School and club robotics groups need a mini sumo robot kit that their members can assemble with hand tools and enter in the 500 g class. In a bout, two self-running robots try to push each other off a flat, round ring, 770 mm across with a 25 mm white border. The robot must find its opponent, push it, and turn back at the border without help.

Members program it themselves. The clubs teach with a 5 V Arduino Nano module (43.2 x 17.8 mm, two rows of 15 pins at 2.54 mm, rows 15.24 mm apart, USB Mini-B), which must plug in and out. Their chargers have an XT30 lead and a three-pole JST XH balance lead, and the battery should be charged without taking the robot apart. A button on the robot must cut the drives even if the program hangs. A tactic must be selectable without a computer, and a three-pin start module (2.54 mm pitch) must plug in.

It is used indoors, on a table-height ring, and is rammed and dropped off the edge in normal play.

| Item | Target or limit |
|---|---|
| Kits a year | 1,000 |
| Footprint, class rule | within 100 x 100 mm; height free |
| Mass, class rule | at most 500 g |
| Travel speed, level ring | at least 0.6 m/s |
| Push on a clean ring | at least 3 N |
| Ram on the nose | 10 N rearward, no damage |
| Rated drive power, total | 8.4 W |
| Supply | 7.4 V nominal |
| Running time per charge | 15 minutes |
| Opponent detection | 400 mm, ahead and to both sides |
| Border | seen and turned back from, unaided |

## Design

**What a bout asks for**

Push is friction times the weight on the tyres, so weight low down and grip matter more than motor torque. The worst drive load is a 500 g opponent riding on our nose. With all of both weights on the tyres and an assumed friction of 1.5, a 33 mm wheel slips at (3.8 + 4.9) N x 1.5 x 16.5 mm / 2 = 0.11 N m. The nose must also take 10 N rearward. Below, x runs forward from the axle, y to the left and z up from the ring.

**Fitting a robot into 100 x 100**

1. **Two driven wheels at the rear, and the blade's edge as third support.** Four wheels would put all the weight on tyres. But the second pair would stand where the side sensors sit (x 23 to 54), and would add nearly 90 g of motors and wheels. A ball under the nose would take weight off the edge, which must stay on the ring to get under an opponent.

2. **Motors end to end, inside hollow wheels.** Each 4.2 W gearmotor is 47 mm long, so two leave only 3 mm between their tags. With solid hubs beyond the gearboxes, the tyres could be only about 9 mm wide. A 22 mm pocket in the hub swallows the gearbox and allows 19.4 mm. It also puts the tyre's middle 1 mm inboard of the gearbox face, so the gearbox's plain bushes can carry the wheel. With the load at the tyre's outer edge, weight and grip together pull with 4.35 N x 1.8 = 7.8 N. At the inner end of the shaft's flat, 8 mm away, that gives 7.8 x 8 = 62 N mm, or about 32 MPa.

3. **A 23 degree nose.** The bottom plate's front is bent down and the blade lies on it. At 20 degrees the edge would meet the ring 86.3 mm ahead of the axle and the robot would be 102.8 mm long. At 23 degrees it is 82.7 mm, and the length is 99.2 mm.

4. **Battery on edge.** Between the motor saddles (x 13) and the front sensor (x 37.7) there are 24.7 mm. The 14 x 48 x 23 mm pack lying flat would need 26.1 mm with its hood. On edge it needs 17.1 mm and rises through the upper plate.

**Weight where it pushes**

5. **Steel plates.** The bottom plate is 2 mm stainless 304, about 120 g before its holes; aluminium would give 41 g. The upper plate is 1 mm, on five 20 mm brass standoffs. Both are laser cut and bent, which needs no tooling of their own at 1,000 a year. Holes close to the lower bend are drilled after bending, so that they stay round.

6. **Blade.** It is 0.5 mm hard 301 strip, on four pieces of foam tape. A bevel ground to a knife edge could cut a hand, so it ends in a nose 0.25 mm thick, with its corners rounded to 0.12 mm. Tape alone would creep under rams, so a tongue runs back under the front sensor, whose two M3 screws set the length. The tongue is formed 3 degrees further than it sits, which keeps the tape pressed.

**Turning torque into grip**

7. **Gearmotor.** It is a 6 V, 48:1 unit with 400 rpm. Rated torque is 0.12 N m against the 0.11 N m at slip, so the tyre lets go first while its friction stays under 1.67. That has to be measured, and the current limit lowered if it is higher.

8. **Wheel.** The hub is turned 6061-T6, with an M4 set screw on the shaft's flat. At 0.12 N m the flat's edge carries 0.12 / 0.0011 = 109 N. The silicone tyre is moulded on the primed hub; grooves hold it sideways and keyseats carry torque.

9. **Saddle.** One glass-filled nylon moulding holds each motor with two M2 screws. Its roof springs 0.15 mm on the can before its feet seat on the plate, so the feet take the rest of the screws' pull. Hooks at both ends of the can locate it lengthwise.

**Keeping current and battery in hand**

10. **Current limit.** The motor's resistance is 6 V / 3.2 A = 1.9 ohm, so a charged pack (8.4 V) would drive 4.5 A at a start and more at a reversal. The bridge allows 3.5 A peak, but with a limit just under that, at 3.2 A a channel, both together could draw 6.4 A. The 3.5 A resettable fuse in the supply might trip if that lasts, and the bridge's socket is rated for only 3 A a contact. Each channel is therefore chopped at 1.3 A, by shunts and comparators that aren't in the model yet: 2 x 1.3 + 0.2 = 2.8 A spares the socket and stays a fifth under the fuse's rating, which falls with warmth. Rated torque needs only 1.1 A a motor, and 1.3 A gives about 0.14 N m, still above the 0.11 N m at slip.

11. **Stop latch.** The button toggles a hardware latch that opens the drives' supply and holds the bridge's inputs low, whatever the program does.

12. **Board support.** The board's rear holes lie above the wheels, where there is no plate for posts. Two posts carry the front, and two ribs on the battery hood carry it further back, to within 15 mm of its rear edge. The board is 2 mm FR4 for stiffness.

13. **Battery hood.** A PC-ABS V0 moulding keeps the deck's cut edge and the board's pins off the pouch. Foam above and below holds the pack.

**Seeing opponent and border**

14. Three bought infrared sensors, rated for 450 mm, look ahead and to both sides. Two reflectance boards sit under the lip, with flush screws; they clear the ring by 0.96 mm.

**Wiring**

- Sensor cables pass the battery's ends and rise through a 9 mm square hole in the upper plate's tail.
- Motor pairs rise through a 14 x 7 mm slot on the right, and floor sensor leads through slots in both plates.
- Both battery plugs lie in clips under the board's edges and slide out for charging.

**Making**

- Laser and brake: both plates and the blade; the blade's edge is then ground and rounded.
- Turning and milling: hubs. Rubber moulding: tyres.
- Injection moulding: saddles and hood, with draft and no slides.
- Circuit boards: main board and floor sensors. Foam: cut from sheet.
- Bought: gearmotors, sensors, battery, connectors, module, bridge, standoffs, fasteners and the blade's cover, a slip-on plastic edge strip that isn't modelled.

**Assembly and service**

1. Stick the mat on the bottom plate; lay in the motors, then fit saddles, nuts and screws.
2. Fit standoffs, tapes and blade, then the opponent sensors; the front one clamps the tongue.
3. Fit floor sensors and wheels.
4. Put posts and clips on the upper plate, feed the cables through and screw it down.
5. Insert battery, pads and hood, then the board.
6. Connect the wires, and the battery last.

A battery change means taking off the board; charging does not. Hand tools are enough only if the kit comes with the boards' parts soldered on, and the leads already soldered to the motors, floor sensors and XT30 connectors.

**Check against the brief**

| Target | Verdict |
|---|---|
| 100 x 100 mm | Met as drawn: 99.2 long, 99.4 wide over the standoff nuts; up to 99.9 both ways with play in holes and motor mounts, if the wheels are pushed home. The tolerances of bends, plates, hubs and tyres come on top: they must be added up, and the blade's reach, the hubs' width and the standoffs' spacing reduced if they pass 0.1 mm |
| 500 g | Met: 387 g |
| 0.6 m/s | Met by the drives: 400 rpm x 33 mm x pi = 0.69 m/s free at 6 V, and (7.4 - 0.5 x 1.9) / 6 x 0.69 = 0.74 m/s at 7.4 V with 0.5 A of load, but the drive library allows it only while the front sensor sees an opponent. Searching at 0.4 m/s misses the target; the buyer has yet to be asked about it |
| Push 3 N | To be tested: needs friction of 0.79 with all weight on the tyres, more as the blade carries a share |
| Ram 10 N | To be tested; the mean stress in the tongue, across its screw holes, is only 10 / (26.4 x 0.5) = 0.8 MPa, but preload and ram bend it with up to (400 + 10 x 9) / (33 x 0.5² / 6) = 356 MPa; full-hard 301 yields at about 965 MPa |
| Drops off the ring | To be tested |
| 8.4 W | Met: 2 x 4.2 W |
| 7.4 V, charged in place | Met: two cells, whose XT30 and three-pole JST XH plugs slide out |
| 15 minutes | To be tested: 0.45 Ah / (2 x 0.5 + 0.2 A) = 22 minutes with tyres slipping under the robot's own weight, but 0.45 / (2 x 1.1 + 0.2) = 11 minutes at steady rated torque, which would take a 0.6 Ah pack |
| 400 mm detection | Met by the sensors' 450 mm rating, which leaves 425 mm ahead of the blade; dark opponents to be tested |
| Border | To be tested, and only at reduced speed |
| Module, start module, tactics, stop | Met by sockets, header and three-way switch; the stop latch, whose small parts are described but not modelled, to be tested |
| 1,000 a year | Met by the processes chosen |

The border is the weakest point. The floor sensors look 20 mm behind the edge. At an assumed 5 m/s² of braking, 0.69 m/s takes 48 mm to stop, and the nose overhangs the rim by some 43 mm. On a full charge the robot would run out. Searching at 0.4 m/s takes 16 mm. The standoff studs end 3 mm above the ring and can hook the rim once the nose is about 28 mm past it. The kit's drive library therefore holds the robot to 0.4 m/s unless the front sensor sees an opponent. It gives the motors 6 V x 0.4 / 0.69 = 3.5 V on average, and sets the pulses for that by the pack's voltage, which the module reads. How fast it may charge one that slips aside at the rim, or a bystander it takes for one, has to be tested. At 0.69 m/s the 43 mm already exceed those 28 mm, so before release the fasteners under the plate must be made flush, or the charge capped at about 0.57 m/s, which is short of the 0.6 m/s asked.

Other trade-offs:

- 113 g of the allowance is unused.
- There are no encoders, so moves are timed.
- The bridge's ratings and pin order need checking against its data sheet, and its supply pins need a scope check while chopping.
- At 1.3 A neither the fuse nor the bridge's thermal cut-out is sure to end a lasting stall, which heats a motor with 1.3² x 1.9 = 3.2 W. The stop button must end it; how long the motor bears it has to be tested, and the drive library must cut the drives within that time.
- A cover for the blade comes in the box. It is off in play, so the edge itself is blunt; whether that is enough to spare skin, and whether the edge still gets under an opponent, has to be tested.

The drive library is yet to be written and isn't part of the model that follows. No kit should be released without it.

design.py (build123d, millimetres) builds the pieces and their assembly, and ends with product, the parts list, where each made piece names the folder of its shop programs. Its other words: bodies: what moves as one, the first standing still; joins: how the copies of a body hold; joints: a tree, each at 0 in the pose drawn; flexible: thin and springy; rolls: how it runs on the floor; cables: drawn only; order: each copy with the way it comes from, and how far; show: about six seconds of the product at work; along: threaded on before the wire is fixed; in_place: wound, tied or threaded where it sits; yearly: how many are made in a year; spec: the ratings, loads, sizes and flows of such a product; drives: what moves each axis; tolerances: datums, sizes and fits that matter, by piece. Part 1 of 2:

FILE: design.py
"""Two-wheel mini sumo robot. x runs forward from the axle, y to the robot's left, z up from the floor."""
from math import cos, radians, sin, tan

from build123d import *


RIGHT, LEFT = -1, 1
SIDES = (RIGHT, LEFT)
ON_BASE = (Align.CENTER, Align.CENTER, Align.MIN)
UNDER_TOP = (Align.CENTER, Align.CENTER, Align.MAX)

# Wheels
WIDTH = 99  # over wheels, plates and blade; the class allows 100
WHEEL_D, WHEEL_W, TYRE_EDGE_R = 33, 20, 0.8
HUB_D, HUB_CHAMFER = 27, 0.3
HUB_BORE = 3  # H7, for the gearmotor's 3 mm D shaft
HUB_POCKET_D, HUB_POCKET_DEPTH, HUB_POCKET_R = 22, 11.5, 0.4  # covers the gearbox
FACE_HOLES, FACE_HOLE_D, FACE_HOLE_CIRCLE, FACE_HOLE_DEPTH, FACE_HOLE_CHAMFER = 6, 4, 15, 2.5, 0.2
GROOVE_W, GROOVE_DEPTH, GROOVE_ZS = 3, 0.8, (4, 9)  # hold the tyre along the axis
NOTCHES, NOTCH_D, NOTCH_W, NOTCH_DEPTH = 6, 8, 5, 1.5  # keyseats round the rim, which the tyre fills: they carry the torque
SET_SCREW_D, SET_SCREW_L, SET_SCREW_Z = 4, 6, 15  # M4
TAP_DRILL_D, TAP_DRILL_PAST = 3.3, 1.1  # the tap runs to the axis and its drill this far past it, so the thread is full down to the shaft's flat
KEY_HOLE_D, KEY_HOLE_R = 4.2, 9  # the set screw's way through tread and hub, down to this radius
DRILL_POINT = 118
WHEEL_TURN = -108  # where the shaft's flat points, from straight ahead
AXLE_Z = WHEEL_D / 2
WHEEL_Y = WIDTH / 2 - WHEEL_W
NOTCH_CIRCLE = HUB_D + NOTCH_D - 2 * NOTCH_DEPTH

# Gearmotors, 6 V, 48:1
MOTOR_L, MOTOR_D, MOTOR_FLATS = 47, 15, 12
SHAFT_D, SHAFT_L, SHAFT_FLAT, SHAFT_FLAT_L = 2.97, 8, 1, 7  # the flat lies 1 from the axis
GEARBOX_L, GEARBOX_H, GEAR_PLATE_T, GEAR_MID_Z = 11, 13, 1, -7
CAN_L, END_CAP_L = 23, 1.5
TAG_W, TAG_T, TAG_SPACING = 2.4, 0.4, 10
GEARBOX_Y = WHEEL_Y + GEARBOX_L
TAG_Y = GEARBOX_Y + SHAFT_L - MOTOR_L

# Both chassis plates
M3_HOLE, M2_HOLE = 3.3, 2.3
TAIL_X, TAIL_W, CORNER_CHAMFER, INSIDE_R = -15.5, 57, 2, 1
STANDOFF_L, STANDOFF_AF, STUD_L = 20, 4.7, 6
STANDOFF_XS, STANDOFF_Y, TAIL_STANDOFF_X = (20, 56.5), 46.5, -11.5
STANDOFFS = [(x, side * STANDOFF_Y) for x in STANDOFF_XS for side in SIDES] + [(TAIL_STANDOFF_X, 0)]
SENSOR_X, SENSOR_HOLE_PITCH = 38.25, 25  # the side sensors stand midway between the standoffs
SENSOR_HOLE_XS = (SENSOR_X - SENSOR_HOLE_PITCH / 2, SENSOR_X + SENSOR_HOLE_PITCH / 2)
SIDE_SLOT_Y, SIDE_SLOT_L = 37, 10.3
SIDE_SLOTS = [(x, SIDE_SLOT_Y, SIDE_SLOT_L, M3_HOLE, 90) for x in SENSOR_HOLE_XS]  # slots: x, y, length, width, angle; one each side

# Bottom plate
PLATE_T, PLATE_REAR_X = 2, 17
BEND_X, BEND_R, LIP_ANGLE, LIP_L = 59, 2, 23, 15  # the lip slopes as the blade does
PLATE_TOP = AXLE_Z - MOTOR_D / 2
PLATE_Z = PLATE_TOP - PLATE_T
SIDE_SENSOR_HOLE_Y, FRONT_SENSOR_HOLE_X = 46, 54.5
SENSOR_HOLES = [(x, side * SIDE_SENSOR_HOLE_Y) for x in SENSOR_HOLE_XS for side in SIDES]
SENSOR_HOLES += [(FRONT_SENSOR_HOLE_X, side * SENSOR_HOLE_PITCH / 2) for side in SIDES]
SADDLE_SCREW_PITCH, SADDLE_SCREW_Y = 19, 24.5
SADDLE_HOLES = [(end * SADDLE_SCREW_PITCH / 2, side * SADDLE_SCREW_Y) for side in SIDES for end in (-1, 1)]
TIE_SLOT, TIE_SLOT_X, TIE_SLOT_YS = (M3_HOLE, 6), 9, (8.5, 17)  # for strapping down larger motors
PLATE_SLOTS = [*SIDE_SLOTS, (PLATE_REAR_X, 17.5, 11.3, M3_HOLE, 90), (45.5, SENSOR_HOLE_PITCH / 2, 10.3, M3_HOLE, 0), (44.5, 21.5, 10.5, 5.5, 90)]
LEAD_SLOT = (55.5, 29, 11.5, 2.5, 90)
LIP_HOLE_AT = 9.5  # this and the next two: along the lip
FLOOR_SCREW_AT, FLOOR_SCREW_Y, FLOOR_SCREW_D = 10, 41, 2  # tapped M2
LIP_SLOT, LIP_SLOT_AT, LIP_SLOT_PITCH = (8, 2.5), 9, 10.4

# Upper plate
UPPER_T, UPPER_REAR_X, UPPER_EAR_X = 1, 12, 60
WALL_X, WALL_W, WALL_H, WALL_R, RELIEF_W = 60.5, 86, 20, 1, 1
WALL_BEND_X = WALL_X - UPPER_T - WALL_R
WINDOW_W, WINDOW_H, WINDOW_R = 19, 11, 2
BATTERY_OPENING, BATTERY_X = (17.5, 54), 23.25
CABLE_HOLE, CABLE_HOLE_X, CABLE_HOLE_R = 9, 1, 2
MOTOR_LEAD_HOLE, MOTOR_LEAD_HOLE_AT, MOTOR_LEAD_HOLE_R = (14, 7), (38.5, 38.5), 3
POST_L, POST_X, POST_Y = 8, SENSOR_HOLE_XS[1], 38
POST_SLOT_FROM, POST_SLOT_TO = POST_Y - 1.5, SIDE_SLOT_Y + SIDE_SLOT_L / 2  # pushed against their slots' inner ends, the posts meet the board's holes
POST_SLOT = (POST_X, (POST_SLOT_FROM + POST_SLOT_TO) / 2, POST_SLOT_TO - POST_SLOT_FROM, M3_HOLE, 90)
UPPER_SLOTS = [SIDE_SLOTS[0], POST_SLOT, LEAD_SLOT, (52, 18.5, 8.5, M3_HOLE, 90), (45.5, 10.5, 16, 5, 0)]
SPARE_HOLES = [(x, side * y) for x, y in ((15, STANDOFF_Y), (26, STANDOFF_Y), (47, 45), (-5, 18.5)) for side in SIDES] + [(35.5, -30.5), (2.5, 22)]
UPPER_Z = PLATE_TOP + STANDOFF_L
UPPER_TOP = UPPER_Z + UPPER_T

# Blade: it lies flat on the lip, on tape. Its tongue runs back under the wall to the front sensor's two screws, which set the robot's length and take a ram
BLADE_DEPTH = 22
BLADE_T, BLADE_BEVEL = 0.5, 15
BLADE_NOSE_H, BLADE_NOSE_R = 0.25, 0.12  # the bevel ends in a blunt nose, to spare hands
BLADE_HOLE_D, BLADE_HOLE_PITCH, BLADE_HOLE_BACK = 5, 25.5, 11.3
TONGUE_W, TONGUE_END_X, TONGUE_BEND_R, TONGUE_CORNER_R = 33, 50, 2, 2
TONGUE_FREE = 3  # bent this much further than it sits, it presses the blade on the tape with 0.4 N m; the nose's weight lifts it with 0.03
TAPES, TAPE_L, TAPE_W, TAPE_T, TAPE_AT = 4, 12.5, 19, 0.64, 8.25  # between the blade's holes, this far down the lip

# Motor saddles
SADDLE_L, SADDLE_WALL, SADDLE_ROOF, SADDLE_H, SADDLE_PLAY = 11.5, 1.3, 1.3, 11.3, 0.06
EAR_D, EAR_H, EAR_FROM_END, EAR_ROOT_R = 7, 3.5, 4, 0.5
NUT_TRAP_AF, NUT_TRAP_DEPTH = 4.15, 1.6
SADDLE_DRAFT, SADDLE_END_DRAFT = 0.5, 3
FOOT_W, FOOT_PAST, FOOT_SLOT_W = 5.4, 1, 2.6  # a forked foot under each ear takes the screw's pull off the wall
SADDLE_DRAW = 0.15  # the flat roof springs this far on the can's crown, until the feet seat on the plate; then 0.1 N m
SPINE_W, SPINE_RIB_T, SPINE_RIB_H, SPINE_RIB_PITCH = 8, 1, 2.5, 6  # a ribbed spine runs along the motor, with a hook at each end of it
HOOK_T, HOOK_PLAY, HOOK_LEAD, CAP_HOOK_H, CAN_HOOK_H = 1.5, 0.1, 0.15, 1.8, 0.85  # one behind the end cap, one before the can's shoulder
SADDLE_MIDDLE = EAR_FROM_END - SADDLE_L / 2
SADDLE_Z = AXLE_Z + MOTOR_D / 2 + SADDLE_ROOF - SADDLE_H
FOOT_H = SADDLE_Z - PLATE_TOP - SADDLE_DRAW
CAN_HOOK_Y = WHEEL_Y - SADDLE_SCREW_Y + HOOK_PLAY
CAP_HOOK_Y = CAN_HOOK_Y - CAN_L - END_CAP_L - 2 * HOOK_PLAY

# Opponent sensors and floor sensors
SENSOR_W, SENSOR_DEPTH, SENSOR_H, SENSOR_HOLE_BACK, SENSOR_CORNER = 31, 20, 13, 3.2, 6
PANE_W, PANE_H, PANE_T, LENS_PITCH, LENS_D = 19, 11, 1.2, 6.6, 5.6
FLOOR_BOARD_W, FLOOR_BOARD_L, FLOOR_BOARD_NOSE, FLOOR_BOARD_HOLE = 8, 12.7, 2.7, 2.2
FLOOR_BOARD_T = 1
FLOOR_HEAD_D, FLOOR_HEAD_H, FLOOR_SCREW_L = 3, 0.6, 3  # countersunk, since a pan head drags on the ring and hooks its rim
FLOOR_SINK_D = FLOOR_SCREW_D + 2 * FLOOR_HEAD_H
FLOOR_PAD_BACK, FLOOR_EYE_BACK, FLOOR_EYE_SIZE = 8.75, 6.15, (2.7, 3.4, 1.7)

# Battery, under a hood that keeps the deck's edge and the board's pins off its pouch
BATTERY_T, BATTERY_L, BATTERY_H, BATTERY_R = 14, 48, 23, 3.5
MAT_SIZE, MAT_T = (BATTERY_T + 0.5, BATTERY_L + 0.5), 1  # foam between the pack and the steel
BATTERY_Z = PLATE_TOP + MAT_T
PAD_SIZE, PAD_T, PAD_SQUEEZE, PAD_PITCH = (12, 8), 2, 0.5, 30  # foam between the pack and the hood
HOOD_SIZE, HOOD_WALL, HOOD_ROOF, HOOD_DRAFT, HOOD_EDGE_R = (17.1, 51.2), 1, 1.2, 0.5, 1.5  # at its foot
HOOD_H = MAT_T + BATTERY_H + PAD_T - PAD_SQUEEZE + HOOD_ROOF
HOOD_RIB_YS = (-14.2, 15)  # two ribs carry the board's rear, between its rows of pins
HOOD_TAB_W, HOOD_TAB_H, HOOD_TAB_Y, HOOD_TAB_SLOT = 6, 1.8, 15, (6.8, 2)  # two tabs stand in the bottom plate
HOOD_TAB_X = (HOOD_SIZE[0] - HOOD_WALL) / 2
HOOD_GAP_W, HOOD_GAP_LEAN = 8, 3  # the leads leave through a gap in the right end

# The pack's two plugs lie in clips under the board's edges, and slide out sideways on their spare lead
PLUG_W, PLUG_H, PLUG_L, SOCKET_L, PLUG_DEPTH, PLUG_PITCH = 10.2, 5.2, 8, 10, 5.5, 5  # XT30
BALANCE_W, BALANCE_L, BALANCE_H, BALANCE_RIB_H, BALANCE_PITCH = 9.8, 7.75, 4.1, 0.9, 2.5  # JST XH, three poles
CLIP_W, CLIP_T, CLIP_THROAT, CLIP_GAP, CLIP_LIP = 5.5, 0.8, 10.6, 4.85, 0.5
PLUG_AT, BALANCE_AT = (33, 38, 90), (50.5, -4.5, 0)
PLUG_CLIP_Y, BALANCE_CLIP_Y = 3.5, -3.25  # from each plug's mouth

# Main board; its parts stand at (x, y, angle) in the board's frame, whose origin lies above the axle
PITCH = 2.54
BOARD_L, BOARD_W, BOARD_CHAMFER, BOARD_HOLE_D, BOARD_HOLE_PITCH = 53, 83, 2, 3.2, 46
BOARD_T = 2
BOARD_X = POST_X - BOARD_HOLE_PITCH / 2
BOARD_HOLES = [(x, side * POST_Y) for x in (POST_X - BOARD_HOLE_PITCH, POST_X) for side in SIDES]
BOARD_Z = UPPER_TOP + POST_L
BOARD_TOP = BOARD_Z + BOARD_T
TERMINAL_PITCH, TERMINAL_H, TERMINAL_FRONT, TERMINAL_BACK = 3.5, 8.6, 3.7, 2.8
SUPPLY_PITCH, SUPPLY_H, SUPPLY_FRONT, SUPPLY_BACK = 5, 10, 3.8, 3.8
WIRE_ENTRY_H, SCREW_SUNK, SUPPLY_SCREW_D, SUPPLY_SCREW_L = 2.5, 2.2, 2.5, 3
TERMINAL_YS = (-1.2, -14.3, -27.4)
REAR_TERMINALS = [(9.5, y, -90) for y in TERMINAL_YS]  # right, front and left opponent sensor
FRONT_TERMINALS = [(45, y, 90) for y in TERMINAL_YS]  # left floor sensor, spare, right floor sensor
DRIVER_AT = (27.2, -25.8, 0)  # DIP-16
MOTOR_TERMINALS = [(DRIVER_AT[0] + end * 9.5, -33.2, 0) for end in (-1, 1)]  # left motor, right motor
SUPPLY_TERMINAL = (13.2, 33.3, 180)
MODULE_AT = (25, 15, 0)
MODULE_L, MODULE_W, MODULE_T, MODULE_PINS, MODULE_ROWS = 43.2, 17.8, 1.6, 15, 6 * PITCH  # Arduino Nano
SOCKET_H, SPACER_H, PIN_W, PIN_L, PIN_HOLE_D = 8.5, 2.5, 0.64, 6, 1
USB_SIZE, USB_X, CONTROLLER_W, CONTROLLER_X, RESET_X, LAMP_XS, PROGRAMMING_X = (9, 7.6, 3.9), 18.4, 7, 6, -3.6, (-11.8, -8.4), -18.6
RESONATOR_AT = (1.4, -4.4, 45)
DIP_PINS, DIP_ROWS, DIP_SOCKET, DIP_BODY, DIP_HOLE_D, DIP_LEG, DIP_LEG_IN = 8, 3 * PITCH, (10.1, 20.3, 4.4), (6.4, 19.3, 3.4), 0.8, (0.25, 0.5), 2.6
DIP_STAND, PIN_GRIP = 0.6, 0.03  # sockets and headers are this much tighter than their pins
TAIL_L, TERMINAL_PIN_D, TERMINAL_HOLE_D, SUPPLY_HOLE_D = BOARD_T + 1.3, 0.9, 1.2, 1.3  # soldered ends, clipped
BUZZER_AT, BUZZER_D, BUZZER_H, BUZZER_PITCH = (33.5, -5.5, 90), 12, 9.5, 7.6
TACTIC_AT, TACTIC_SIZE, SLIDER_W, SLIDER_TRAVEL = (21.6, -7.7, 90), (9.8, 9.2, 5.9), 1.4, 2.4
BUTTON_AT, BUTTON_SIZE = (24.5, 34.5, 0), (6, 3.5, 3.5)
HEADER_AT = (42.4, 36.5, 0)
CAPACITOR_AT, CAPACITOR_D, CAPACITOR_H = (49.5, 10.2, -90), 8, 10.2

# The lip's top face: its origin lies where the bend ends, its x runs down the lip
LIP_WAY = Vector(cos(radians(LIP_ANGLE)), 0, -sin(radians(LIP_ANGLE)))
LIP_UP = Vector(sin(radians(LIP_ANGLE)), 0, cos(radians(LIP_ANGLE)))
LIP = Plane(Vector(BEND_X, 0, -BEND_R) + LIP_UP * (BEND_R + PLATE_T), x_dir=LIP_WAY, z_dir=LIP_UP)
ON_LIP = Location((0, 0, PLATE_Z)) * LIP.location
TAPE_TOP = (ON_LIP * Location((TAPE_AT, 0, TAPE_T))).position
EDGE_X = TAPE_TOP.X + TAPE_TOP.Z / tan(radians(LIP_ANGLE))

# The tongue's underside, in the blade's coordinates: its origin lies where the bend ends, its x runs forward
TONGUE_SETBACK = TONGUE_BEND_R * tan(radians(LIP_ANGLE / 2))
TONGUE_BEND_BACK = PLATE_TOP / sin(radians(LIP_ANGLE)) - TONGUE_SETBACK
TONGUE_X = EDGE_X - PLATE_TOP / tan(radians(LIP_ANGLE)) - TONGUE_SETBACK
ON_BLADE = Location((EDGE_X, 0, 0), (0, LIP_ANGLE, 0))
TONGUE = Plane(ON_BLADE.inverse() * Location((TONGUE_X, 0, PLATE_TOP)))


def both_sides(slots):
    """Each slot of a list, on the right and on the left."""
    return [(x, side * y, length, width, angle) for x, y, length, width, angle in slots for side in SIDES]


def on_board(at, z=0):
    return Location((at[0], at[1], z), at[2])


def poles(count, pitch):
    return [(k - (count - 1) / 2) * pitch for k in range(count)]


def pins_of(at, count, pitch):
    """Where a row of pins passes through the board."""
    return [(on_board(at) * Location((x, 0, 0))).position for x in poles(count, pitch)]


def make_bottom_plate():
    """Origin: on the underside, below the middle of the axle."""
    with BuildPart() as plate:
        with BuildSketch() as outline:
            half = [(TAIL_X, TAIL_W / 2), (PLATE_REAR_X, TAIL_W / 2), (PLATE_REAR_X, WIDTH / 2), (BEND_X, WIDTH / 2)]
            Polygon(*[(x, -y) for x, y in half], *half[::-1], align=None)
            chamfer([v for v in outline.vertices() if v.X < 0 or v.X < BEND_X - 1 and abs(v.Y) > TAIL_W / 2 + 1], CORNER_CHAMFER)
            fillet([v for v in outline.vertices() if v.X > 0 and abs(v.Y) < TAIL_W / 2 + 1], INSIDE_R)
            for x, y, length, width, angle in both_sides([*PLATE_SLOTS, LEAD_SLOT, (BATTERY_X + HOOD_TAB_X, HOOD_TAB_Y, *HOOD_TAB_SLOT, 90)]):
                with Locations((x, y)):
                    SlotOverall(length, width, rotation=angle, mode=Mode.SUBTRACT)
            with Locations(*[(end * TIE_SLOT_X, side * y) for end in (-1, 1) for y in TIE_SLOT_YS for side in SIDES]):
                Rectangle(*TIE_SLOT, mode=Mode.SUBTRACT)
        extrude(amount=PLATE_T)
        revolve(plate.faces().sort_by(Axis.X)[-1], Axis((BEND_X, 0, -BEND_R), (0, 1, 0)), LIP_ANGLE)
        with BuildSketch(LIP):
            Rectangle(LIP_L, WIDTH, align=(Align.MIN, Align.CENTER))
            with Locations(*[(LIP_SLOT_AT, side * FLOOR_SCREW_Y) for side in SIDES]), GridLocations(0, LIP_SLOT_PITCH, 1, 2):
                Rectangle(*LIP_SLOT, mode=Mode.SUBTRACT)
            with Locations((LIP_HOLE_AT, 0)):
                Circle(M3_HOLE / 2, mode=Mode.SUBTRACT)
            with Locations(*[(FLOOR_SCREW_AT, side * FLOOR_SCREW_Y) for side in SIDES]):
                Circle(FLOOR_SCREW_D / 2, mode=Mode.SUBTRACT)
        extrude(amount=-PLATE_T)
        with Locations(*STANDOFFS, *SENSOR_HOLES):
            Hole(M3_HOLE / 2)
        with Locations(*SADDLE_HOLES):
            Hole(M2_HOLE / 2)
    return plate.part


def make_upper_plate():
    """Origin: on the underside, above the middle of the axle."""
    with BuildPart() as plate:
        with BuildSketch() as outline:
            half = [(TAIL_X, TAIL_W / 2), (UPPER_REAR_X, TAIL_W / 2), (UPPER_REAR_X, WIDTH / 2), (UPPER_EAR_X, WIDTH / 2),
                    (UPPER_EAR_X, WALL_W / 2 + RELIEF_W), (WALL_BEND_X, WALL_W / 2 + RELIEF_W)]
            Polygon(*[(x, -y) for x, y in half], *half[::-1], align=None)
            chamfer([v for v in outline.vertices() if v.X < 0 or v.X < WALL_BEND_X - 1 and abs(v.Y) > TAIL_W / 2 + 1], CORNER_CHAMFER)
            fillet([v for v in outline.vertices() if v.X > 0 and abs(v.Y) < TAIL_W / 2 + 1], INSIDE_R)
            with Locations(*[(WALL_BEND_X, side * (WALL_W + RELIEF_W) / 2) for side in SIDES]):
                Circle(RELIEF_W / 2, mode=Mode.SUBTRACT)  # bend reliefs
            for x, y, length, width, angle in both_sides(UPPER_SLOTS):
                with Locations((x, y)):
                    SlotOverall(length, width, rotation=angle, mode=Mode.SUBTRACT)
            with Locations((BATTERY_X, 0)):
                RectangleRounded(*BATTERY_OPENING, INSIDE_R, mode=Mode.SUBTRACT)
            with Locations((CABLE_HOLE_X, 0)):
                RectangleRounded(CABLE_HOLE, CABLE_HOLE, CABLE_HOLE_R, mode=Mode.SUBTRACT)
            with Locations(*[(MOTOR_LEAD_HOLE_AT[0], side * MOTOR_LEAD_HOLE_AT[1]) for side in SIDES]):
                RectangleRounded(*MOTOR_LEAD_HOLE, MOTOR_LEAD_HOLE_R, mode=Mode.SUBTRACT)
        extrude(amount=UPPER_T)
        with Locations(*STANDOFFS, *SPARE_HOLES):
            Hole(M3_HOLE / 2)
        with BuildSketch(Plane.YZ.offset(WALL_BEND_X)):
            Rectangle(WALL_W, UPPER_T, align=(Align.CENTER, Align.MIN))
        revolve(axis=Axis((WALL_BEND_X, 0, -WALL_R), (0, 1, 0)), revolution_arc=90)
        with BuildSketch(Plane.YZ.offset(WALL_X)):
            with Locations((0, UPPER_T - WALL_H)):
                Rectangle(WALL_W, WALL_H - UPPER_T - WALL_R, align=(Align.CENTER, Align.MIN))
                RectangleRounded(WINDOW_W, 2 * WINDOW_H, WINDOW_R, mode=Mode.SUBTRACT)
        extrude(amount=-UPPER_T)
    return plate.part


def make_blade():
    """Origin: the middle of the edge; the underside lies on z = 0."""
    with BuildPart() as blade:
        with BuildSketch(Plane.XZ) as section:
            Polygon((-BLADE_DEPTH, 0), (0, 0), (0, BLADE_NOSE_H), ((BLADE_NOSE_H - BLADE_T) / tan(radians(BLADE_BEVEL)), BLADE_T),
                    (-BLADE_DEPTH, BLADE_T), align=None)
            fillet(section.vertices().group_by(Axis.X)[-1], BLADE_NOSE_R)
        extrude(amount=WIDTH / 2, both=True)
        with Locations((-BLADE_HOLE_BACK, 0)), GridLocations(0, BLADE_HOLE_PITCH, 1, 3):
            Hole(BLADE_HOLE_D / 2)
        with Locations((-BLADE_DEPTH, 0)):
            Box(TONGUE_BEND_BACK - BLADE_DEPTH, TONGUE_W, BLADE_T, align=(Align.MAX, Align.CENTER, Align.MIN))
        revolve(blade.faces().sort_by(Axis.X)[0], Axis((-TONGUE_BEND_BACK, 0, -TONGUE_BEND_R), (0, -1, 0)), LIP_ANGLE)
        with BuildSketch(TONGUE) as tongue:
            Rectangle(TONGUE_X - TONGUE_END_X, TONGUE_W, align=(Align.MAX, Align.CENTER))
            fillet(tongue.vertices().group_by(Axis.X)[0], TONGUE_CORNER_R)
            with Locations((FRONT_SENSOR_HOLE_X - TONGUE_X, 0)), GridLocations(0, SENSOR_HOLE_PITCH, 1, 2):
                Circle(M3_HOLE / 2, mode=Mode.SUBTRACT)
        extrude(amount=BLADE_T)
    return blade.part


def make_blade_tape():
    with BuildPart() as tape:
        Box(TAPE_L, TAPE_W, TAPE_T, align=ON_BASE)
    return tape.part


def make_hub():
    """Origin: the middle of the inner end; the set screw lies along x."""
    with BuildPart() as hub:
        Cylinder(HUB_D / 2, WHEEL_W, align=ON_BASE)
        Cylinder(HUB_POCKET_D / 2, HUB_POCKET_DEPTH, align=ON_BASE, mode=Mode.SUBTRACT)
        fillet(hub.edges().filter_by(GeomType.CIRCLE).group_by(Axis.Z)[1], HUB_POCKET_R)
        Hole(HUB_BORE / 2)
        rims = hub.edges().filter_by(GeomType.CIRCLE).group_by(Axis.Z)
        chamfer([*rims[0], *rims[-1], rims[-2].sort_by(SortBy.RADIUS)[0]], HUB_CHAMFER)
        with BuildSketch(Plane.XZ):
            with Locations(*[(HUB_D / 2, z) for z in GROOVE_ZS]):
                Rectangle(2 * GROOVE_DEPTH, GROOVE_W)
        revolve(axis=Axis.Z, mode=Mode.SUBTRACT)
        with Locations((0, 0, SET_SCREW_Z)), PolarLocations(NOTCH_CIRCLE / 2, NOTCHES, 180 / NOTCHES):
            Cylinder(NOTCH_D / 2, NOTCH_W, mode=Mode.SUBTRACT)
        with Locations((0, 0, WHEEL_W)), PolarLocations(FACE_HOLE_CIRCLE / 2, FACE_HOLES, 180 / FACE_HOLES):
            CounterSinkHole(FACE_HOLE_D / 2, FACE_HOLE_D / 2 + FACE_HOLE_CHAMFER, FACE_HOLE_DEPTH, 90)
            with Locations((0, 0, -FACE_HOLE_DEPTH)):
                Cone(0, FACE_HOLE_D / 2, FACE_HOLE_D / 2 / tan(radians(DRILL_POINT / 2)), align=UNDER_TOP, mode=Mode.SUBTRACT)
        with Locations(Plane.YZ.offset(HUB_D / 2)), Locations((0, SET_SCREW_Z)):
            CounterBoreHole(SET_SCREW_D / 2, KEY_HOLE_D / 2, HUB_D / 2 - KEY_HOLE_R, HUB_D / 2)
            Hole(TAP_DRILL_D / 2, HUB_D / 2 + TAP_DRILL_PAST)
    return hub.part


def make_tyre():
    """In the hub's coordinates."""
    with BuildPart() as tyre:
        with BuildSketch(Plane.XZ) as section:
            with Locations((HUB_D / 2, HUB_CHAMFER)):
                Rectangle((WHEEL_D - HUB_D) / 2, WHEEL_W - 2 * HUB_CHAMFER, align=Align.MIN)
            fillet(section.vertices().group_by(Axis.X)[-1], TYRE_EDGE_R)
            with Locations(*[(HUB_D / 2, z) for z in GROOVE_ZS]):
                Rectangle(2 * GROOVE_DEPTH, GROOVE_W)
        revolve(axis=Axis.Z)
        with BuildSketch(Plane.XY.offset(SET_SCREW_Z)):
            with PolarLocations(NOTCH_CIRCLE / 2, NOTCHES, 180 / NOTCHES):
                Circle(NOTCH_D / 2)
            Circle((HUB_D + WHEEL_D) / 4, mode=Mode.INTERSECT)
        extrude(amount=NOTCH_W / 2, both=True)
        with BuildSketch(Plane.YZ):
            with Locations((0, SET_SCREW_Z)):
                Circle(KEY_HOLE_D / 2)
        extrude(amount=WHEEL_D, mode=Mode.SUBTRACT)
    return tyre.part


def make_saddle_tunnel():
    """The room for the motor under the saddle."""
    roof = SADDLE_H - SADDLE_ROOF
    with BuildPart() as tunnel:
        with BuildSketch(Plane.XZ) as section:
            Trapezoid(MOTOR_FLATS + 2 * SADDLE_PLAY, roof, 90 - SADDLE_DRAFT, align=(Align.CENTER, Align.MIN))
            fillet(section.vertices().group_by(Axis.Y)[-1], 0.5)
        extrude(amount=SADDLE_L, both=True)
    return tunnel.part


def make_saddle_ends():
    """The slab between the saddle's two end faces, which lean for the mould's shut-offs."""
    with BuildPart() as slab:
        with BuildSketch(Plane.YZ):
            with Locations((SADDLE_MIDDLE, 0)):
                Trapezoid(SADDLE_L, SADDLE_H, 90 - SADDLE_END_DRAFT, align=(Align.CENTER, Align.MIN))
        extrude(amount=SADDLE_SCREW_PITCH, both=True)
    return slab.part


def make_spine_block():
    """The spine with all that lies under it; its sides lean for the mould's shut-offs."""
    spread = 2 * SADDLE_H * tan(radians(SADDLE_END_DRAFT))
    with BuildPart() as block:
        with BuildSketch():
            with Locations((0, (CAN_HOOK_Y + CAP_HOOK_Y) / 2)):
                Rectangle(SPINE_W + spread, CAN_HOOK_Y - CAP_HOOK_Y + 2 * HOOK_T + spread)
        extrude(amount=SADDLE_H, taper=SADDLE_END_DRAFT)
    return block.part


def make_spine_room():
    """The room under the spine and its two hooks."""
    roof = SADDLE_H - SADDLE_ROOF
    cap_hook = [(CAP_HOOK_Y, roof), (CAP_HOOK_Y - HOOK_LEAD, roof - CAP_HOOK_H), (CAP_HOOK_Y - 2 * HOOK_T, roof - CAP_HOOK_H), (CAP_HOOK_Y - 2 * HOOK_T, 0)]
    can_hook = [(CAN_HOOK_Y + 2 * HOOK_T, 0), (CAN_HOOK_Y + 2 * HOOK_T, roof - CAN_HOOK_H), (CAN_HOOK_Y + HOOK_LEAD, roof - CAN_HOOK_H), (CAN_HOOK_Y, roof)]
    with BuildPart() as room:
        with BuildSketch(Plane.YZ):
            Polygon(*cap_hook, *can_hook, align=None)
        extrude(amount=SPINE_W, both=True)
    return room.part


def make_saddle():
    """Origin: on the ears' underside, midway between the screws; the motor lies along y, its gearbox toward +y."""
    with BuildPart() as saddle:
        with BuildSketch(Plane.XZ):
            Trapezoid(MOTOR_FLATS + 2 * (SADDLE_PLAY + SADDLE_WALL), SADDLE_H, 90 - SADDLE_DRAFT, align=(Align.CENTER, Align.MIN))
        extrude(amount=SADDLE_L, both=True)
        add(make_saddle_ends(), mode=Mode.INTERSECT)
        fillet([edge for edge in saddle.edges() if edge.center().Z > 1], 0.35)
        with BuildSketch():
            SlotCenterToCenter(SADDLE_SCREW_PITCH, EAR_D)
        extrude(amount=EAR_H, taper=2 * SADDLE_DRAFT)
        fillet([edge for edge in saddle.edges().filter_by(Axis.Y) if abs(edge.center().Z - EAR_H) < 0.01], EAR_ROOT_R)
        add(make_saddle_tunnel(), mode=Mode.SUBTRACT)
        with BuildSketch(Plane.XY.offset(EAR_H - NUT_TRAP_DEPTH)):
            with GridLocations(SADDLE_SCREW_PITCH, 0, 2, 1):
                RegularPolygon(NUT_TRAP_AF / 2, 6, major_radius=False, rotation=30)
        extrude(amount=NUT_TRAP_DEPTH + EAR_ROOT_R, mode=Mode.SUBTRACT)
        with GridLocations(SADDLE_SCREW_PITCH, 0, 2, 1):
            Hole(M2_HOLE / 2)
        with BuildSketch():
            Rectangle(SADDLE_SCREW_PITCH + 2 * FOOT_PAST, FOOT_W)
            Rectangle(MOTOR_FLATS + 2 * SADDLE_PLAY, FOOT_W, mode=Mode.SUBTRACT)
            with GridLocations(SADDLE_SCREW_PITCH + 2 * FOOT_PAST, 0, 2, 1):
                SlotCenterToCenter(2 * FOOT_PAST, FOOT_SLOT_W, mode=Mode.SUBTRACT)
        extrude(amount=-FOOT_H, taper=2 * SADDLE_DRAFT)
        add(make_spine_block() - make_spine_room())
        with BuildSketch(Plane.XY.offset(SADDLE_H)):
            with Locations((0, CAP_HOOK_Y - HOOK_T / 2)), GridLocations(SPINE_RIB_PITCH, 0, 2, 1):
                Rectangle(SPINE_RIB_T, EAR_FROM_END - CAP_HOOK_Y, align=(Align.CENTER, Align.MIN))
        extrude(amount=SPINE_RIB_H, taper=2 * SADDLE_DRAFT)
    return saddle.part


def make_hood_room():
    """The room for the pack under the hood."""
    with BuildPart() as room:
        with BuildSketch():
            RectangleRounded(*(size - 2 * HOOD_WALL for size in HOOD_SIZE), BATTERY_R)
        extrude(amount=HOOD_H - HOOD_ROOF, taper=HOOD_DRAFT)
        fillet(room.edges().group_by(Axis.Z)[-1], HOOD_EDGE_R - HOOD_WALL)
    return room.part


def make_hood_gap():
    """The way of the leads through the hood's right end; its sides lean for the mould's shut-offs."""
    height = HOOD_H - HOOD_ROOF - HOOD_WALL
    spread = 2 * height * tan(radians(HOOD_GAP_LEAN))
    with BuildPart() as gap:
        with BuildSketch():
            with Locations((0, -BATTERY_L / 2)):
                Rectangle(HOOD_GAP_W + spread, BATTERY_R * 2 + spread)
        extrude(amount=height, taper=HOOD_GAP_LEAN)
    return gap.part


def make_battery_hood():
    """Origin: the middle of its foot."""
    with BuildPart() as hood:
        with BuildSketch():
            RectangleRounded(*HOOD_SIZE, BATTERY_R + HOOD_WALL)
        extrude(amount=HOOD_H, taper=HOOD_DRAFT)
        fillet(hood.edges().group_by(Axis.Z)[-1], HOOD_EDGE_R)
        add([make_hood_room(), make_hood_gap()], mode=Mode.SUBTRACT)
        with BuildSketch(Plane.XY.offset(HOOD_H - HOOD_WALL / 2)):
            with Locations(*[(0, y) for y in HOOD_RIB_YS]):
                RectangleRounded(HOOD_SIZE[0] - 2 * HOOD_WALL, HOOD_WALL, HOOD_WALL / 4)
        extrude(amount=BOARD_Z - PLATE_TOP - HOOD_H + HOOD_WALL / 2, taper=2 * HOOD_DRAFT)
        with BuildSketch():
            with Locations(*[(HOOD_TAB_X, side * HOOD_TAB_Y) for side in SIDES]):
                Rectangle(HOOD_WALL, HOOD_TAB_W)
        extrude(amount=-HOOD_TAB_H, taper=HOOD_GAP_LEAN)
    return hood.part


def make_main_board():
    """The bare board, with the holes of the parts that are pieces of their own."""
    with BuildPart() as board:
        with BuildSketch() as outline:
            with Locations((BOARD_X, 0)):
                Rectangle(BOARD_L, BOARD_W)
            chamfer(outline.vertices(), BOARD_CHAMFER)
            with Locations(*BOARD_HOLES):
                Circle(BOARD_HOLE_D / 2, mode=Mode.SUBTRACT)
            with Locations(*[p for at in REAR_TERMINALS + FRONT_TERMINALS for p in pins_of(at, 3, TERMINAL_PITCH)],
                           *[p for at in MOTOR_TERMINALS for p in pins_of(at, 2, TERMINAL_PITCH)]):
                Circle(TERMINAL_HOLE_D / 2, mode=Mode.SUBTRACT)
            with Locations(*pins_of(SUPPLY_TERMINAL, 2, SUPPLY_PITCH)):
                Circle(SUPPLY_HOLE_D / 2, mode=Mode.SUBTRACT)
            with Locations(MODULE_AT[:2]), GridLocations(PITCH, MODULE_ROWS, MODULE_PINS, 2):
                Circle(PIN_HOLE_D / 2, mode=Mode.SUBTRACT)
            with Locations(*pins_of(BUZZER_AT, 2, BUZZER_PITCH), *pins_of(HEADER_AT, 3, PITCH)):
                Circle(PIN_HOLE_D / 2, mode=Mode.SUBTRACT)
            for at, count in ((DRIVER_AT, DIP_PINS), (TACTIC_AT, 3)):
                with Locations(on_board(at)), GridLocations(DIP_ROWS, PITCH, 2, count):
                    Circle(DIP_HOLE_D / 2, mode=Mode.SUBTRACT)
        extrude(amount=BOARD_T)
    return board.part


def make_floor_sensor():
    """The bare board. Origin: the screw hole; the parts stand on top, toward -y."""
    with BuildPart() as board:
        with BuildSketch():
            with Locations((0, FLOOR_BOARD_NOSE - FLOOR_BOARD_L / 2)):
                Rectangle(FLOOR_BOARD_W, FLOOR_BOARD_L)
        extrude(amount=FLOOR_BOARD_T)
        with Locations((0, 0, FLOOR_BOARD_T)):
            CounterSinkHole(FLOOR_BOARD_HOLE / 2, FLOOR_SINK_D / 2, counter_sink_angle=90)
    return board.part


def make_foam(size, thickness, radius):
    with BuildPart() as foam:
        with BuildSketch():
            RectangleRounded(*size, radius)
        extrude(amount=thickness)
    return foam.part


def make_battery_pad():
    return make_foam(PAD_SIZE, PAD_T, 1)


def make_battery_mat():
    return make_foam(MAT_SIZE, MAT_T, BATTERY_R)


# Bought units. The gearmotor's parts share one origin, the middle of the gearbox's face, with the shaft along z.

def make_motor_can():
    with BuildPart() as can:
        with BuildSketch(Plane.XY.offset(-GEARBOX_L)):
            Circle(MOTOR_D / 2)
            Rectangle(MOTOR_FLATS, MOTOR_D + 1, mode=Mode.INTERSECT)
        extrude(amount=-CAN_L)
    return can.part


def make_motor_end_cap():
    back = -GEARBOX_L - CAN_L
    with BuildPart() as cap:
        with BuildSketch(Plane.XY.offset(back)):
            Circle(MOTOR_D / 2 - 0.4)
            Rectangle(MOTOR_FLATS - 0.8, MOTOR_D, mode=Mode.INTERSECT)
        extrude(amount=-END_CAP_L)
        with Locations((0, 0, back - END_CAP_L)):
            Cylinder(2.3, 1.8, align=UNDER_TOP)
            with GridLocations(0, TAG_SPACING, 1, 2):
                Box(TAG_W, TAG_T, MOTOR_L - SHAFT_L + back - END_CAP_L, align=UNDER_TOP)
    return cap.part


def make_gearbox():
    with BuildPart() as gearbox:
        for z in (0, GEAR_MID_Z + GEAR_PLATE_T / 2, GEAR_PLATE_T - GEARBOX_L):
            with BuildSketch(Plane.XY.offset(z)):
                RectangleRounded(MOTOR_FLATS, GEARBOX_H, 1)
            extrude(amount=-GEAR_PLATE_T)
        with Locations((4, 4.6), (-4, -4.6)):
            Cylinder(1.1, GEARBOX_L, align=UNDER_TOP)
        with Locations((-2.2, 3.7), (2.2, -3.7)):  # cluster gears on their pins, without teeth
            Cylinder(1.2, GEARBOX_L, align=UNDER_TOP)
            with Locations((0, 0, GEAR_MID_Z + 1.5), (0, 0, GEAR_MID_Z - 1.7)):
                Cylinder(2.6, 1.4)
        Cylinder(2.1, 0.3, align=ON_BASE)
        with Locations((0, 0, 0.3)):
            Hole(HUB_BORE / 2 + 0.015, GEAR_PLATE_T + 0.3)
        with Locations((0, 0, GEAR_MID_Z)):
            Cylinder(0.78, GEAR_PLATE_T, mode=Mode.SUBTRACT)
        with GridLocations(9, 0, 2, 1):
            Hole(0.8, GEAR_PLATE_T)
    return gearbox.part


def make_motor_shaft():
    with BuildPart() as shaft:
        Cylinder(SHAFT_D / 2, SHAFT_L, align=ON_BASE)
        chamfer(shaft.edges().sort_by(Axis.Z)[-1], 0.3)
        with Locations((SHAFT_FLAT, 0, SHAFT_L)):
            Box(SHAFT_D, SHAFT_D, SHAFT_FLAT_L, align=(Align.MIN, Align.CENTER, Align.MAX), mode=Mode.SUBTRACT)
        Cylinder(SHAFT_D / 2, -GEAR_MID_Z - GEAR_PLATE_T / 2 - 0.05, align=UNDER_TOP)
        Cylinder(0.75, -GEAR_MID_Z + GEAR_PLATE_T / 2, align=UNDER_TOP)
        with Locations((0, 0, -GEAR_PLATE_T - 0.05)):
            Cylinder(3, 3, align=UNDER_TOP)  # output gear, without teeth
    return shaft.part


def make_opponent_sensor():
    """Origin: the middle of the face; it looks along x, and its cable leaves the cut corner."""
    with BuildPart() as housing:
        with BuildSketch() as outline:
            Rectangle(SENSOR_DEPTH, SENSOR_W, align=(Align.MAX, Align.CENTER))
            chamfer(outline.vertices().group_by(Axis.X)[0].sort_by(Axis.Y)[0], SENSOR_CORNER)
            fillet(outline.vertices().group_by(Axis.X)[-1], 1.5)
        extrude(amount=SENSOR_H / 2, both=True)
        with BuildSketch():  # the seam of its two shells
            add(outline.sketch)
            add(offset(outline.sketch, -0.2, mode=Mode.PRIVATE), mode=Mode.SUBTRACT)
        extrude(amount=0.1, both=True, mode=Mode.SUBTRACT)
        with Locations((-SENSOR_HOLE_BACK, 0)), GridLocations(0, SENSOR_HOLE_PITCH, 1, 2):
            Hole(M3_HOLE / 2)
        Box(2 * PANE_T, PANE_W, PANE_H, mode=Mode.SUBTRACT)
    return housing.part


def make_sensor_window():
    with BuildPart() as window:
        Box(PANE_T, PANE_W, PANE_H, align=(Align.MAX, Align.CENTER, Align.CENTER))
        with BuildSketch(Plane.YZ):
            SlotCenterToCenter(LENS_PITCH, LENS_D + 1.4)
        extrude(amount=-PANE_T / 2, mode=Mode.SUBTRACT)
        with Locations(Plane.YZ.offset(-PANE_T / 2)), GridLocations(LENS_PITCH, 0, 2, 1):
            Cone(LENS_D / 2, LENS_D / 4, PANE_T / 3, align=ON_BASE)
    return window.part


def make_floor_eye():
    """QRE1113: an infrared lamp and its phototransistor, each behind a window."""
    width, length, height = FLOOR_EYE_SIZE
    with BuildPart() as eye:
        Box(width, length, height, align=ON_BASE)
        with GridLocations(0, 1.8, 1, 2):
            Box(width + 1.9, 0.5, 0.2, align=ON_BASE)
        with Locations((0, 0, height)), GridLocations(0, length / 2 - 0.1, 1, 2):
            Box(width - 0.8, 1.1, 0.2, mode=Mode.SUBTRACT)
    return eye.part


def make_battery():
    with BuildPart() as pack:
        with BuildSketch():
            RectangleRounded(BATTERY_T, BATTERY_L, BATTERY_R)
        extrude(amount=BATTERY_H)
        fillet(pack.edges().filter_by(Axis.Z, reverse=True), 1.5)
    return pack.part


def make_plug_body(length, inset=0):
    """A length of the XT30's section, along +y; two cut corners key it, on the side of its minus pole."""
    with BuildPart() as body:
        with BuildSketch(Plane.XZ) as section:
            with Locations((0, PLUG_H / 2)):
                Rectangle(PLUG_W - 2 * inset, PLUG_H - 2 * inset)
            chamfer(section.vertices().group_by(Axis.X)[-1], 1.2)
        extrude(amount=-length)
    return body.part


def make_battery_plug():
    """Origin: under its shoulder; its nose points to +y."""
    with BuildPart() as plug:
        add([make_plug_body(-PLUG_L), make_plug_body(PLUG_DEPTH, 0.6)])
    return plug.part


def make_lead_socket():
    """In the plug's coordinates."""
    with BuildPart() as socket:
        add(make_plug_body(SOCKET_L))
        add(make_plug_body(PLUG_DEPTH, 0.6), mode=Mode.SUBTRACT)
    return socket.part


def make_balance_plug():
    """Origin: under its mouth, which faces +y; two ribs key it."""
    with BuildPart() as plug:
        Box(BALANCE_W, BALANCE_L, BALANCE_H, align=(Align.CENTER, Align.MAX, Align.MIN))
        with GridLocations(2 * BALANCE_PITCH, 0, 2, 1):
            Box(0.8, BALANCE_L, BALANCE_H + BALANCE_RIB_H, align=(Align.CENTER, Align.MAX, Align.MIN))
        with Locations((0, 0, BALANCE_H / 2)), GridLocations(BALANCE_PITCH, 0, 3, 1):
            Box(1, BALANCE_L, 1, mode=Mode.SUBTRACT)
    return plug.part


def make_plug_clip():
    """Origin: under the middle of its throat, which opens toward +x; a ramped lip ends the finger."""
    half, finger = CLIP_THROAT / 2, CLIP_T + CLIP_GAP
    with BuildPart() as clip:
        with BuildSketch(Plane.XZ):
            Polygon((-half - CLIP_T, 0), (half + 1, 0), (half + 1, CLIP_T), (-half, CLIP_T), (-half, finger), (half, finger), (half + 0.5, finger - CLIP_LIP),
                    (half + 1.6, finger + CLIP_T), (-half - CLIP_T, finger + CLIP_T), align=None)
        extrude(amount=CLIP_W / 2, both=True)
    return clip.part


def make_terminal(count, pitch, height, front, back):
    """Screw terminal. Origin: on the board, amid its pins; wires enter from -y."""
    waist, ridge, well = height * 0.53, pitch * 0.57, pitch * 0.38
    half = (count * pitch + 0.4) / 2 if pitch < SUPPLY_PITCH else count * pitch / 2
    with BuildPart() as terminal:
        with BuildSketch(Plane.YZ):
            Polygon((-front, 0), (back, 0), (back, waist), (ridge, height), (-ridge, height), (-front, waist), align=None)
        extrude(amount=half, both=True)
        with Locations((half, 0)), GridLocations(0, 2 * ridge, 1, 2):  # the ribs and grooves by which blocks link up
            Box(0.8, 0.6, waist, align=ON_BASE)
        with Locations((-half, 0)), GridLocations(0, 2 * ridge, 1, 2):
            Box(0.6, 0.7, waist, align=ON_BASE, mode=Mode.SUBTRACT)
        with GridLocations(pitch, 0, count, 1):
            with Locations((0, 0, height)):
                Hole(well, SCREW_SUNK)
            with Locations((0, 0, height - SCREW_SUNK)):
                Box(2 * well - 0.4, 0.5, 0.5, align=UNDER_TOP, mode=Mode.SUBTRACT)
            with Locations((0, 0, WIRE_ENTRY_H)):
                Box(pitch - 1, front, 3.6, align=(Align.CENTER, Align.MAX, Align.CENTER), mode=Mode.SUBTRACT)
            Cylinder(TERMINAL_PIN_D / 2, TAIL_L, align=UNDER_TOP)
    return terminal.part


def make_supply_screw():
    """The cross-head screw in a well of the supply terminal. Origin: under its head."""
    with BuildPart() as head:
        Cylinder(SUPPLY_PITCH * 0.36, SCREW_SUNK - 0.4, align=ON_BASE)
        fillet(head.edges().sort_by(Axis.Z)[-1], 0.6)
        Cylinder(SUPPLY_SCREW_D / 2, SUPPLY_SCREW_L, align=UNDER_TOP)
        with Locations((0, 0, SCREW_SUNK - 0.4)), PolarLocations(0, 2, 45, 180):
            Box(2.4, 0.6, 1, align=UNDER_TOP, mode=Mode.SUBTRACT)
    return head.part


def make_sensor_terminal():
    return make_terminal(3, TERMINAL_PITCH, TERMINAL_H, TERMINAL_FRONT, TERMINAL_BACK)


def make_motor_terminal():
    return make_terminal(2, TERMINAL_PITCH, TERMINAL_H, TERMINAL_FRONT, TERMINAL_BACK)


def make_supply_terminal():
    with BuildPart() as terminal:
        add(make_terminal(2, SUPPLY_PITCH, SUPPLY_H, SUPPLY_FRONT, SUPPLY_BACK))
        with Locations((0, 0, SUPPLY_H - SCREW_SUNK)), GridLocations(SUPPLY_PITCH, 0, 2, 1):
            Hole(SUPPLY_SCREW_D / 2, SUPPLY_H - SCREW_SUNK - WIRE_ENTRY_H)
    return terminal.part


def make_module_socket():
    with BuildPart() as socket:
        Box(MODULE_PINS * PITCH + 0.4, PITCH, SOCKET_H, align=ON_BASE)
        with GridLocations(PITCH, 0, MODULE_PINS, 1):
            Box(PIN_W, PIN_W / 2, TAIL_L, align=UNDER_TOP)
            with Locations((0, 0, SOCKET_H)):
                Box(PIN_W, PIN_W - PIN_GRIP, PIN_L + 0.5, align=UNDER_TOP, mode=Mode.SUBTRACT)
    return socket.part


def make_module():
    """The module's board. Origin: the middle of its underside."""
    with BuildPart() as board:
        with BuildSketch():
            Rectangle(MODULE_L, MODULE_W)
            with GridLocations(PITCH, MODULE_ROWS, MODULE_PINS, 2):
                Circle(PIN_HOLE_D / 2, mode=Mode.SUBTRACT)
            with GridLocations((MODULE_PINS + 1) * PITCH, MODULE_ROWS, 2, 2):
                Circle(0.8, mode=Mode.SUBTRACT)
        extrude(amount=MODULE_T)
    return board.part


def make_pin_strip():
    """Origin: the middle of the spacer's top."""
    with BuildPart() as strip:
        Box(MODULE_PINS * PITCH, PITCH, SPACER_H, align=UNDER_TOP)
        with Locations((0, 0, MODULE_T)), GridLocations(PITCH, 0, MODULE_PINS, 1):
            Box(PIN_W, PIN_W, MODULE_T + SPACER_H + PIN_L, align=UNDER_TOP)
    return strip.part


def make_solder_joint():
    """A pin's end in its solder, on top of the module."""
    with BuildPart() as joint:
        Cone(0.85, PIN_W * 0.75, 0.6, align=ON_BASE)
        Box(PIN_W, PIN_W, 1.2, align=ON_BASE)
    return joint.part

def make_usb_socket():
    """USB Mini-B, its mouth toward +x."""
    length, width, height = USB_SIZE
    with BuildPart() as socket:
        with BuildSketch(Plane.YZ) as section:
            Rectangle(width, height, align=(Align.CENTER, Align.MIN))
            chamfer(section.vertices().group_by(Axis.Y)[0], 0.7)
        extrude(amount=length / 2, both=True)
        with BuildSketch(Plane.YZ.offset(length / 2)):
            add(section.sketch_local)
            offset(amount=-0.35, kind=Kind.INTERSECTION)
            with Locations((0, height * 0.6)):
                Rectangle(width - 2.6, 1, mode=Mode.SUBTRACT)
        extrude(amount=3 - length, mode=Mode.SUBTRACT)
        with Locations((1, 0, height)), GridLocations(0, width / 2, 1, 2):
            Box(4, 0.6, 0.7, mode=Mode.SUBTRACT)
        with Locations((1, 0, height)):  # the shell's lanced spring, its rear window, its feet and the five contacts
            Box(4, 1.8, 0.4, mode=Mode.SUBTRACT)
        with Locations((1 - length / 2, 0, height)):
            Box(1, width - 3, 1, mode=Mode.SUBTRACT)
        with GridLocations(5.5, 0, 2, 1):
            Box(1.5, width + 2, 0.3, align=ON_BASE)
        with Locations((-length / 2, 0)), GridLocations(0, 0.8, 1, 5):
            Box(2.4, 0.4, 0.3, align=ON_BASE)
    return socket.part


def make_controller():
    """The TQFP-32's body."""
    with BuildPart() as chip:
        with Locations((0, 0, 0.4)):
            Box(CONTROLLER_W, CONTROLLER_W, 0.8, align=ON_BASE)
        chamfer(chip.edges().group_by(Axis.Z)[-1], 0.2)
    return chip.part


def make_controller_leads():
    with BuildPart() as leads:
        with GridLocations(0.8, 0, 8, 1):
            Box(0.35, CONTROLLER_W + 2, 0.4, align=ON_BASE)
        with GridLocations(0, 0.8, 1, 8):
            Box(CONTROLLER_W + 2, 0.35, 0.4, align=ON_BASE)
    return leads.part


def make_reset_button():
    with BuildPart() as button:
        Box(3.6, 6, 1.5, align=ON_BASE)
        Box(1.4, 2.8, 2.3, align=ON_BASE)
    return button.part


def make_chip_part():
    with BuildPart() as part:
        Box(2, 1.2, 0.7, align=ON_BASE)
    return part.part


def make_header(columns, rows):
    with BuildPart() as header:
        with BuildSketch():
            RectangleRounded(columns * PITCH, rows * PITCH, 0.4)
            with GridLocations(PITCH, PITCH, columns, rows):
                Rectangle(PIN_W, PIN_W - PIN_GRIP, mode=Mode.SUBTRACT)
        extrude(amount=SPACER_H)
    return header.part


def make_header_pin(tail):
    with BuildPart() as pin:
        with Locations((0, 0, -tail)):
            Box(PIN_W, PIN_W, tail + SPACER_H + PIN_L, align=ON_BASE)
        chamfer(pin.edges().group_by(Axis.Z)[-1], 0.15)
    return pin.part


def make_buzzer():
    with BuildPart() as buzzer:
        Cylinder(BUZZER_D / 2, BUZZER_H, align=ON_BASE)
        fillet(buzzer.edges().sort_by(Axis.Z)[-1], 0.3)
        with Locations((0, 0, BUZZER_H)):
            Hole(1.2, 2)
        with GridLocations(BUZZER_PITCH, 0, 2, 1):
            Cylinder(PIN_W / 2, TAIL_L, align=UNDER_TOP)
    return buzzer.part


def make_tactic_switch():
    with BuildPart() as switch:
        Box(*TACTIC_SIZE, align=ON_BASE)
        with Locations((0, 0, TACTIC_SIZE[2])), GridLocations(0, PITCH, 1, 3):
            Box(SLIDER_W + SLIDER_TRAVEL, SLIDER_W, SLIDER_W / 2, align=UNDER_TOP, mode=Mode.SUBTRACT)
        with GridLocations(DIP_ROWS, PITCH, 2, 3):
            Box(*DIP_LEG, TAIL_L, align=UNDER_TOP)
    return switch.part


def make_tactic_slider():
    """Origin: level with the switch's top."""
    with BuildPart() as slider:
        with Locations((0, 0, -SLIDER_W / 2)):
            Box(SLIDER_W + SLIDER_TRAVEL, SLIDER_W, 0.3, align=ON_BASE)
            with Locations((SLIDER_TRAVEL / 2, 0)):
                Box(SLIDER_W, SLIDER_W, 1.5 * SLIDER_W, align=ON_BASE)
    return slider.part


def make_start_button():
    length, width, height = BUTTON_SIZE
    with BuildPart() as button:
        Box(length, width, height, align=ON_BASE)
        Box(length / 2, 1.4, height + 0.8, align=ON_BASE)
        Box(length + 2.6, 0.8, 0.3, align=ON_BASE)
    return button.part


def make_capacitor():
    with BuildPart() as capacitor:
        with BuildSketch() as base:
            Rectangle(CAPACITOR_D + 0.3, CAPACITOR_D + 0.3)
            chamfer(base.vertices().group_by(Axis.X)[0], 1.5)
        extrude(amount=1.5)
        Cylinder(CAPACITOR_D / 2, CAPACITOR_H, align=ON_BASE)
        fillet(capacitor.edges().sort_by(Axis.Z)[-1], 0.5)
    return capacitor.part


def make_driver_socket():
    """DIP-16."""
    width, length, height = DIP_SOCKET
    with BuildPart() as socket:
        Box(width, length, height, align=ON_BASE)
        with Locations((0, 0, height)):
            Box(width / 2, length, 1.4, align=UNDER_TOP, mode=Mode.SUBTRACT)
        with GridLocations(DIP_ROWS, PITCH, 2, DIP_PINS):
            Box(*DIP_LEG, TAIL_L, align=UNDER_TOP)
            with Locations((0, 0, height)):
                Box(DIP_LEG[0] - PIN_GRIP, DIP_LEG[1], DIP_LEG_IN + 0.5, align=UNDER_TOP, mode=Mode.SUBTRACT)
    return socket.part


def make_motor_driver():
    """The DIP-16's body. Origin: the middle of its underside."""
    width, length, height = DIP_BODY
    with BuildPart() as chip:
        Box(width, length, height, align=ON_BASE)
        chamfer(chip.edges().group_by(Axis.Z)[-1], 0.25)
        with Locations((0, length / 2, height)):
            Cylinder(0.9, 1.2, mode=Mode.SUBTRACT)
    return chip.part


def make_driver_leg():
    """One leg on the body's +x side, in the body's coordinates."""
    thick, wide = DIP_LEG
    shoulder = DIP_BODY[2] / 2
    with BuildPart() as leg:
        with Locations((DIP_ROWS / 2, 0, shoulder)):
            Box(thick, wide, shoulder + DIP_STAND + DIP_LEG_IN, align=UNDER_TOP)
            Box(thick, 3 * wide, shoulder + DIP_STAND, align=UNDER_TOP)
        with Locations((DIP_BODY[0] / 2, 0, shoulder)):
            Box((DIP_ROWS - DIP_BODY[0]) / 2, 3 * wide, thick, align=(Align.MIN, Align.CENTER, Align.MAX))
    return leg.part


# Standard parts

def make_spacer(length, depth):
    """Brass hexagon spacer, M3 male-female. Origin: its shoulder; the stud points down."""
    with BuildPart() as spacer:
        with BuildSketch():
            RegularPolygon(STANDOFF_AF / 2, 6, major_radius=False, rotation=30)
        extrude(amount=length)
        Cylinder(1.5, STUD_L, align=UNDER_TOP)
        chamfer(spacer.edges().sort_by(Axis.Z)[0], 0.35)
        with Locations((0, 0, length)):
            Hole(1.5, depth)
    return spacer.part


def make_recess(d, top):
    """The cross recess in a head whose top lies at this height."""
    with BuildPart() as recess:
        for plane in (Plane.XZ, Plane.YZ):
            with BuildSketch(plane):
                Polygon((-d / 2, top), (-d / 6, top - d * 0.56), (d / 6, top - d * 0.56), (d / 2, top), align=None)
            extrude(amount=d / 9, both=True)
    return recess.part


def make_screw(d, length):
    """ISO 7045 pan head screw."""
    across, high = {2: (4, 1.6), 3: (5.6, 2.4)}[d]
    with BuildPart() as screw:
        Cylinder(across / 2, high, align=ON_BASE)
        fillet(screw.edges().sort_by(Axis.Z)[-1], high * 0.55)
        Cylinder(d / 2, length, align=UNDER_TOP)
        chamfer(screw.edges().sort_by(Axis.Z)[0], d * 0.12)
        add(make_recess(d, high), mode=Mode.SUBTRACT)
    return screw.part


def make_floor_sensor_screw():
    """JCIS 10-70 countersunk screw. Origin: the middle of its top."""
    with BuildPart() as screw:
        Cylinder(FLOOR_SCREW_D / 2, FLOOR_SCREW_L, align=UNDER_TOP)
        chamfer(screw.edges().sort_by(Axis.Z)[0], FLOOR_SCREW_D * 0.12)
        Cone(FLOOR_SCREW_D / 2, FLOOR_SINK_D / 2, FLOOR_HEAD_H, align=UNDER_TOP)
        Cylinder(FLOOR_HEAD_D / 2, FLOOR_SCREW_L, align=UNDER_TOP, mode=Mode.INTERSECT)
        add(make_recess(FLOOR_SCREW_D, 0), mode=Mode.SUBTRACT)
    return screw.part


NUT = {2: (4, 1.6), 3: (5.5, 2.4)}  # ISO 4032: across flats, height


def make_nut(d):
    flats, high = NUT[d]
    with BuildPart() as nut:
        with BuildSketch(Plane.XZ) as section:
            with Locations((d / 2, 0)):
                Rectangle(flats * 0.6 - d / 2, high, align=Align.MIN)
            chamfer(section.vertices().group_by(Axis.X)[-1], flats * 0.095)
        revolve(axis=Axis.Z)
        with BuildSketch():
            RegularPolygon(flats / 2, 6, major_radius=False)
        extrude(amount=high, mode=Mode.INTERSECT)
    return nut.part


def make_set_screw():
    """ISO 4026."""
    with BuildPart() as screw:
        Cylinder(SET_SCREW_D / 2, SET_SCREW_L, align=UNDER_TOP)
        chamfer(screw.edges().sort_by(Axis.Z)[0], 0.75)
        with BuildSketch():
            RegularPolygon(1, 6, major_radius=False)
        extrude(amount=-2.3, mode=Mode.SUBTRACT)
    return screw.part


# Places

UP, DOWN, AHEAD, BACK = (0, 0, 1), (0, 0, -1), (1, 0, 0), (-1, 0, 0)
FLAT_WAY = (cos(radians(WHEEL_TURN)), 0, sin(radians(WHEEL_TURN)))
FLIP = Location((0, 0, 0), (180, 0, 0))
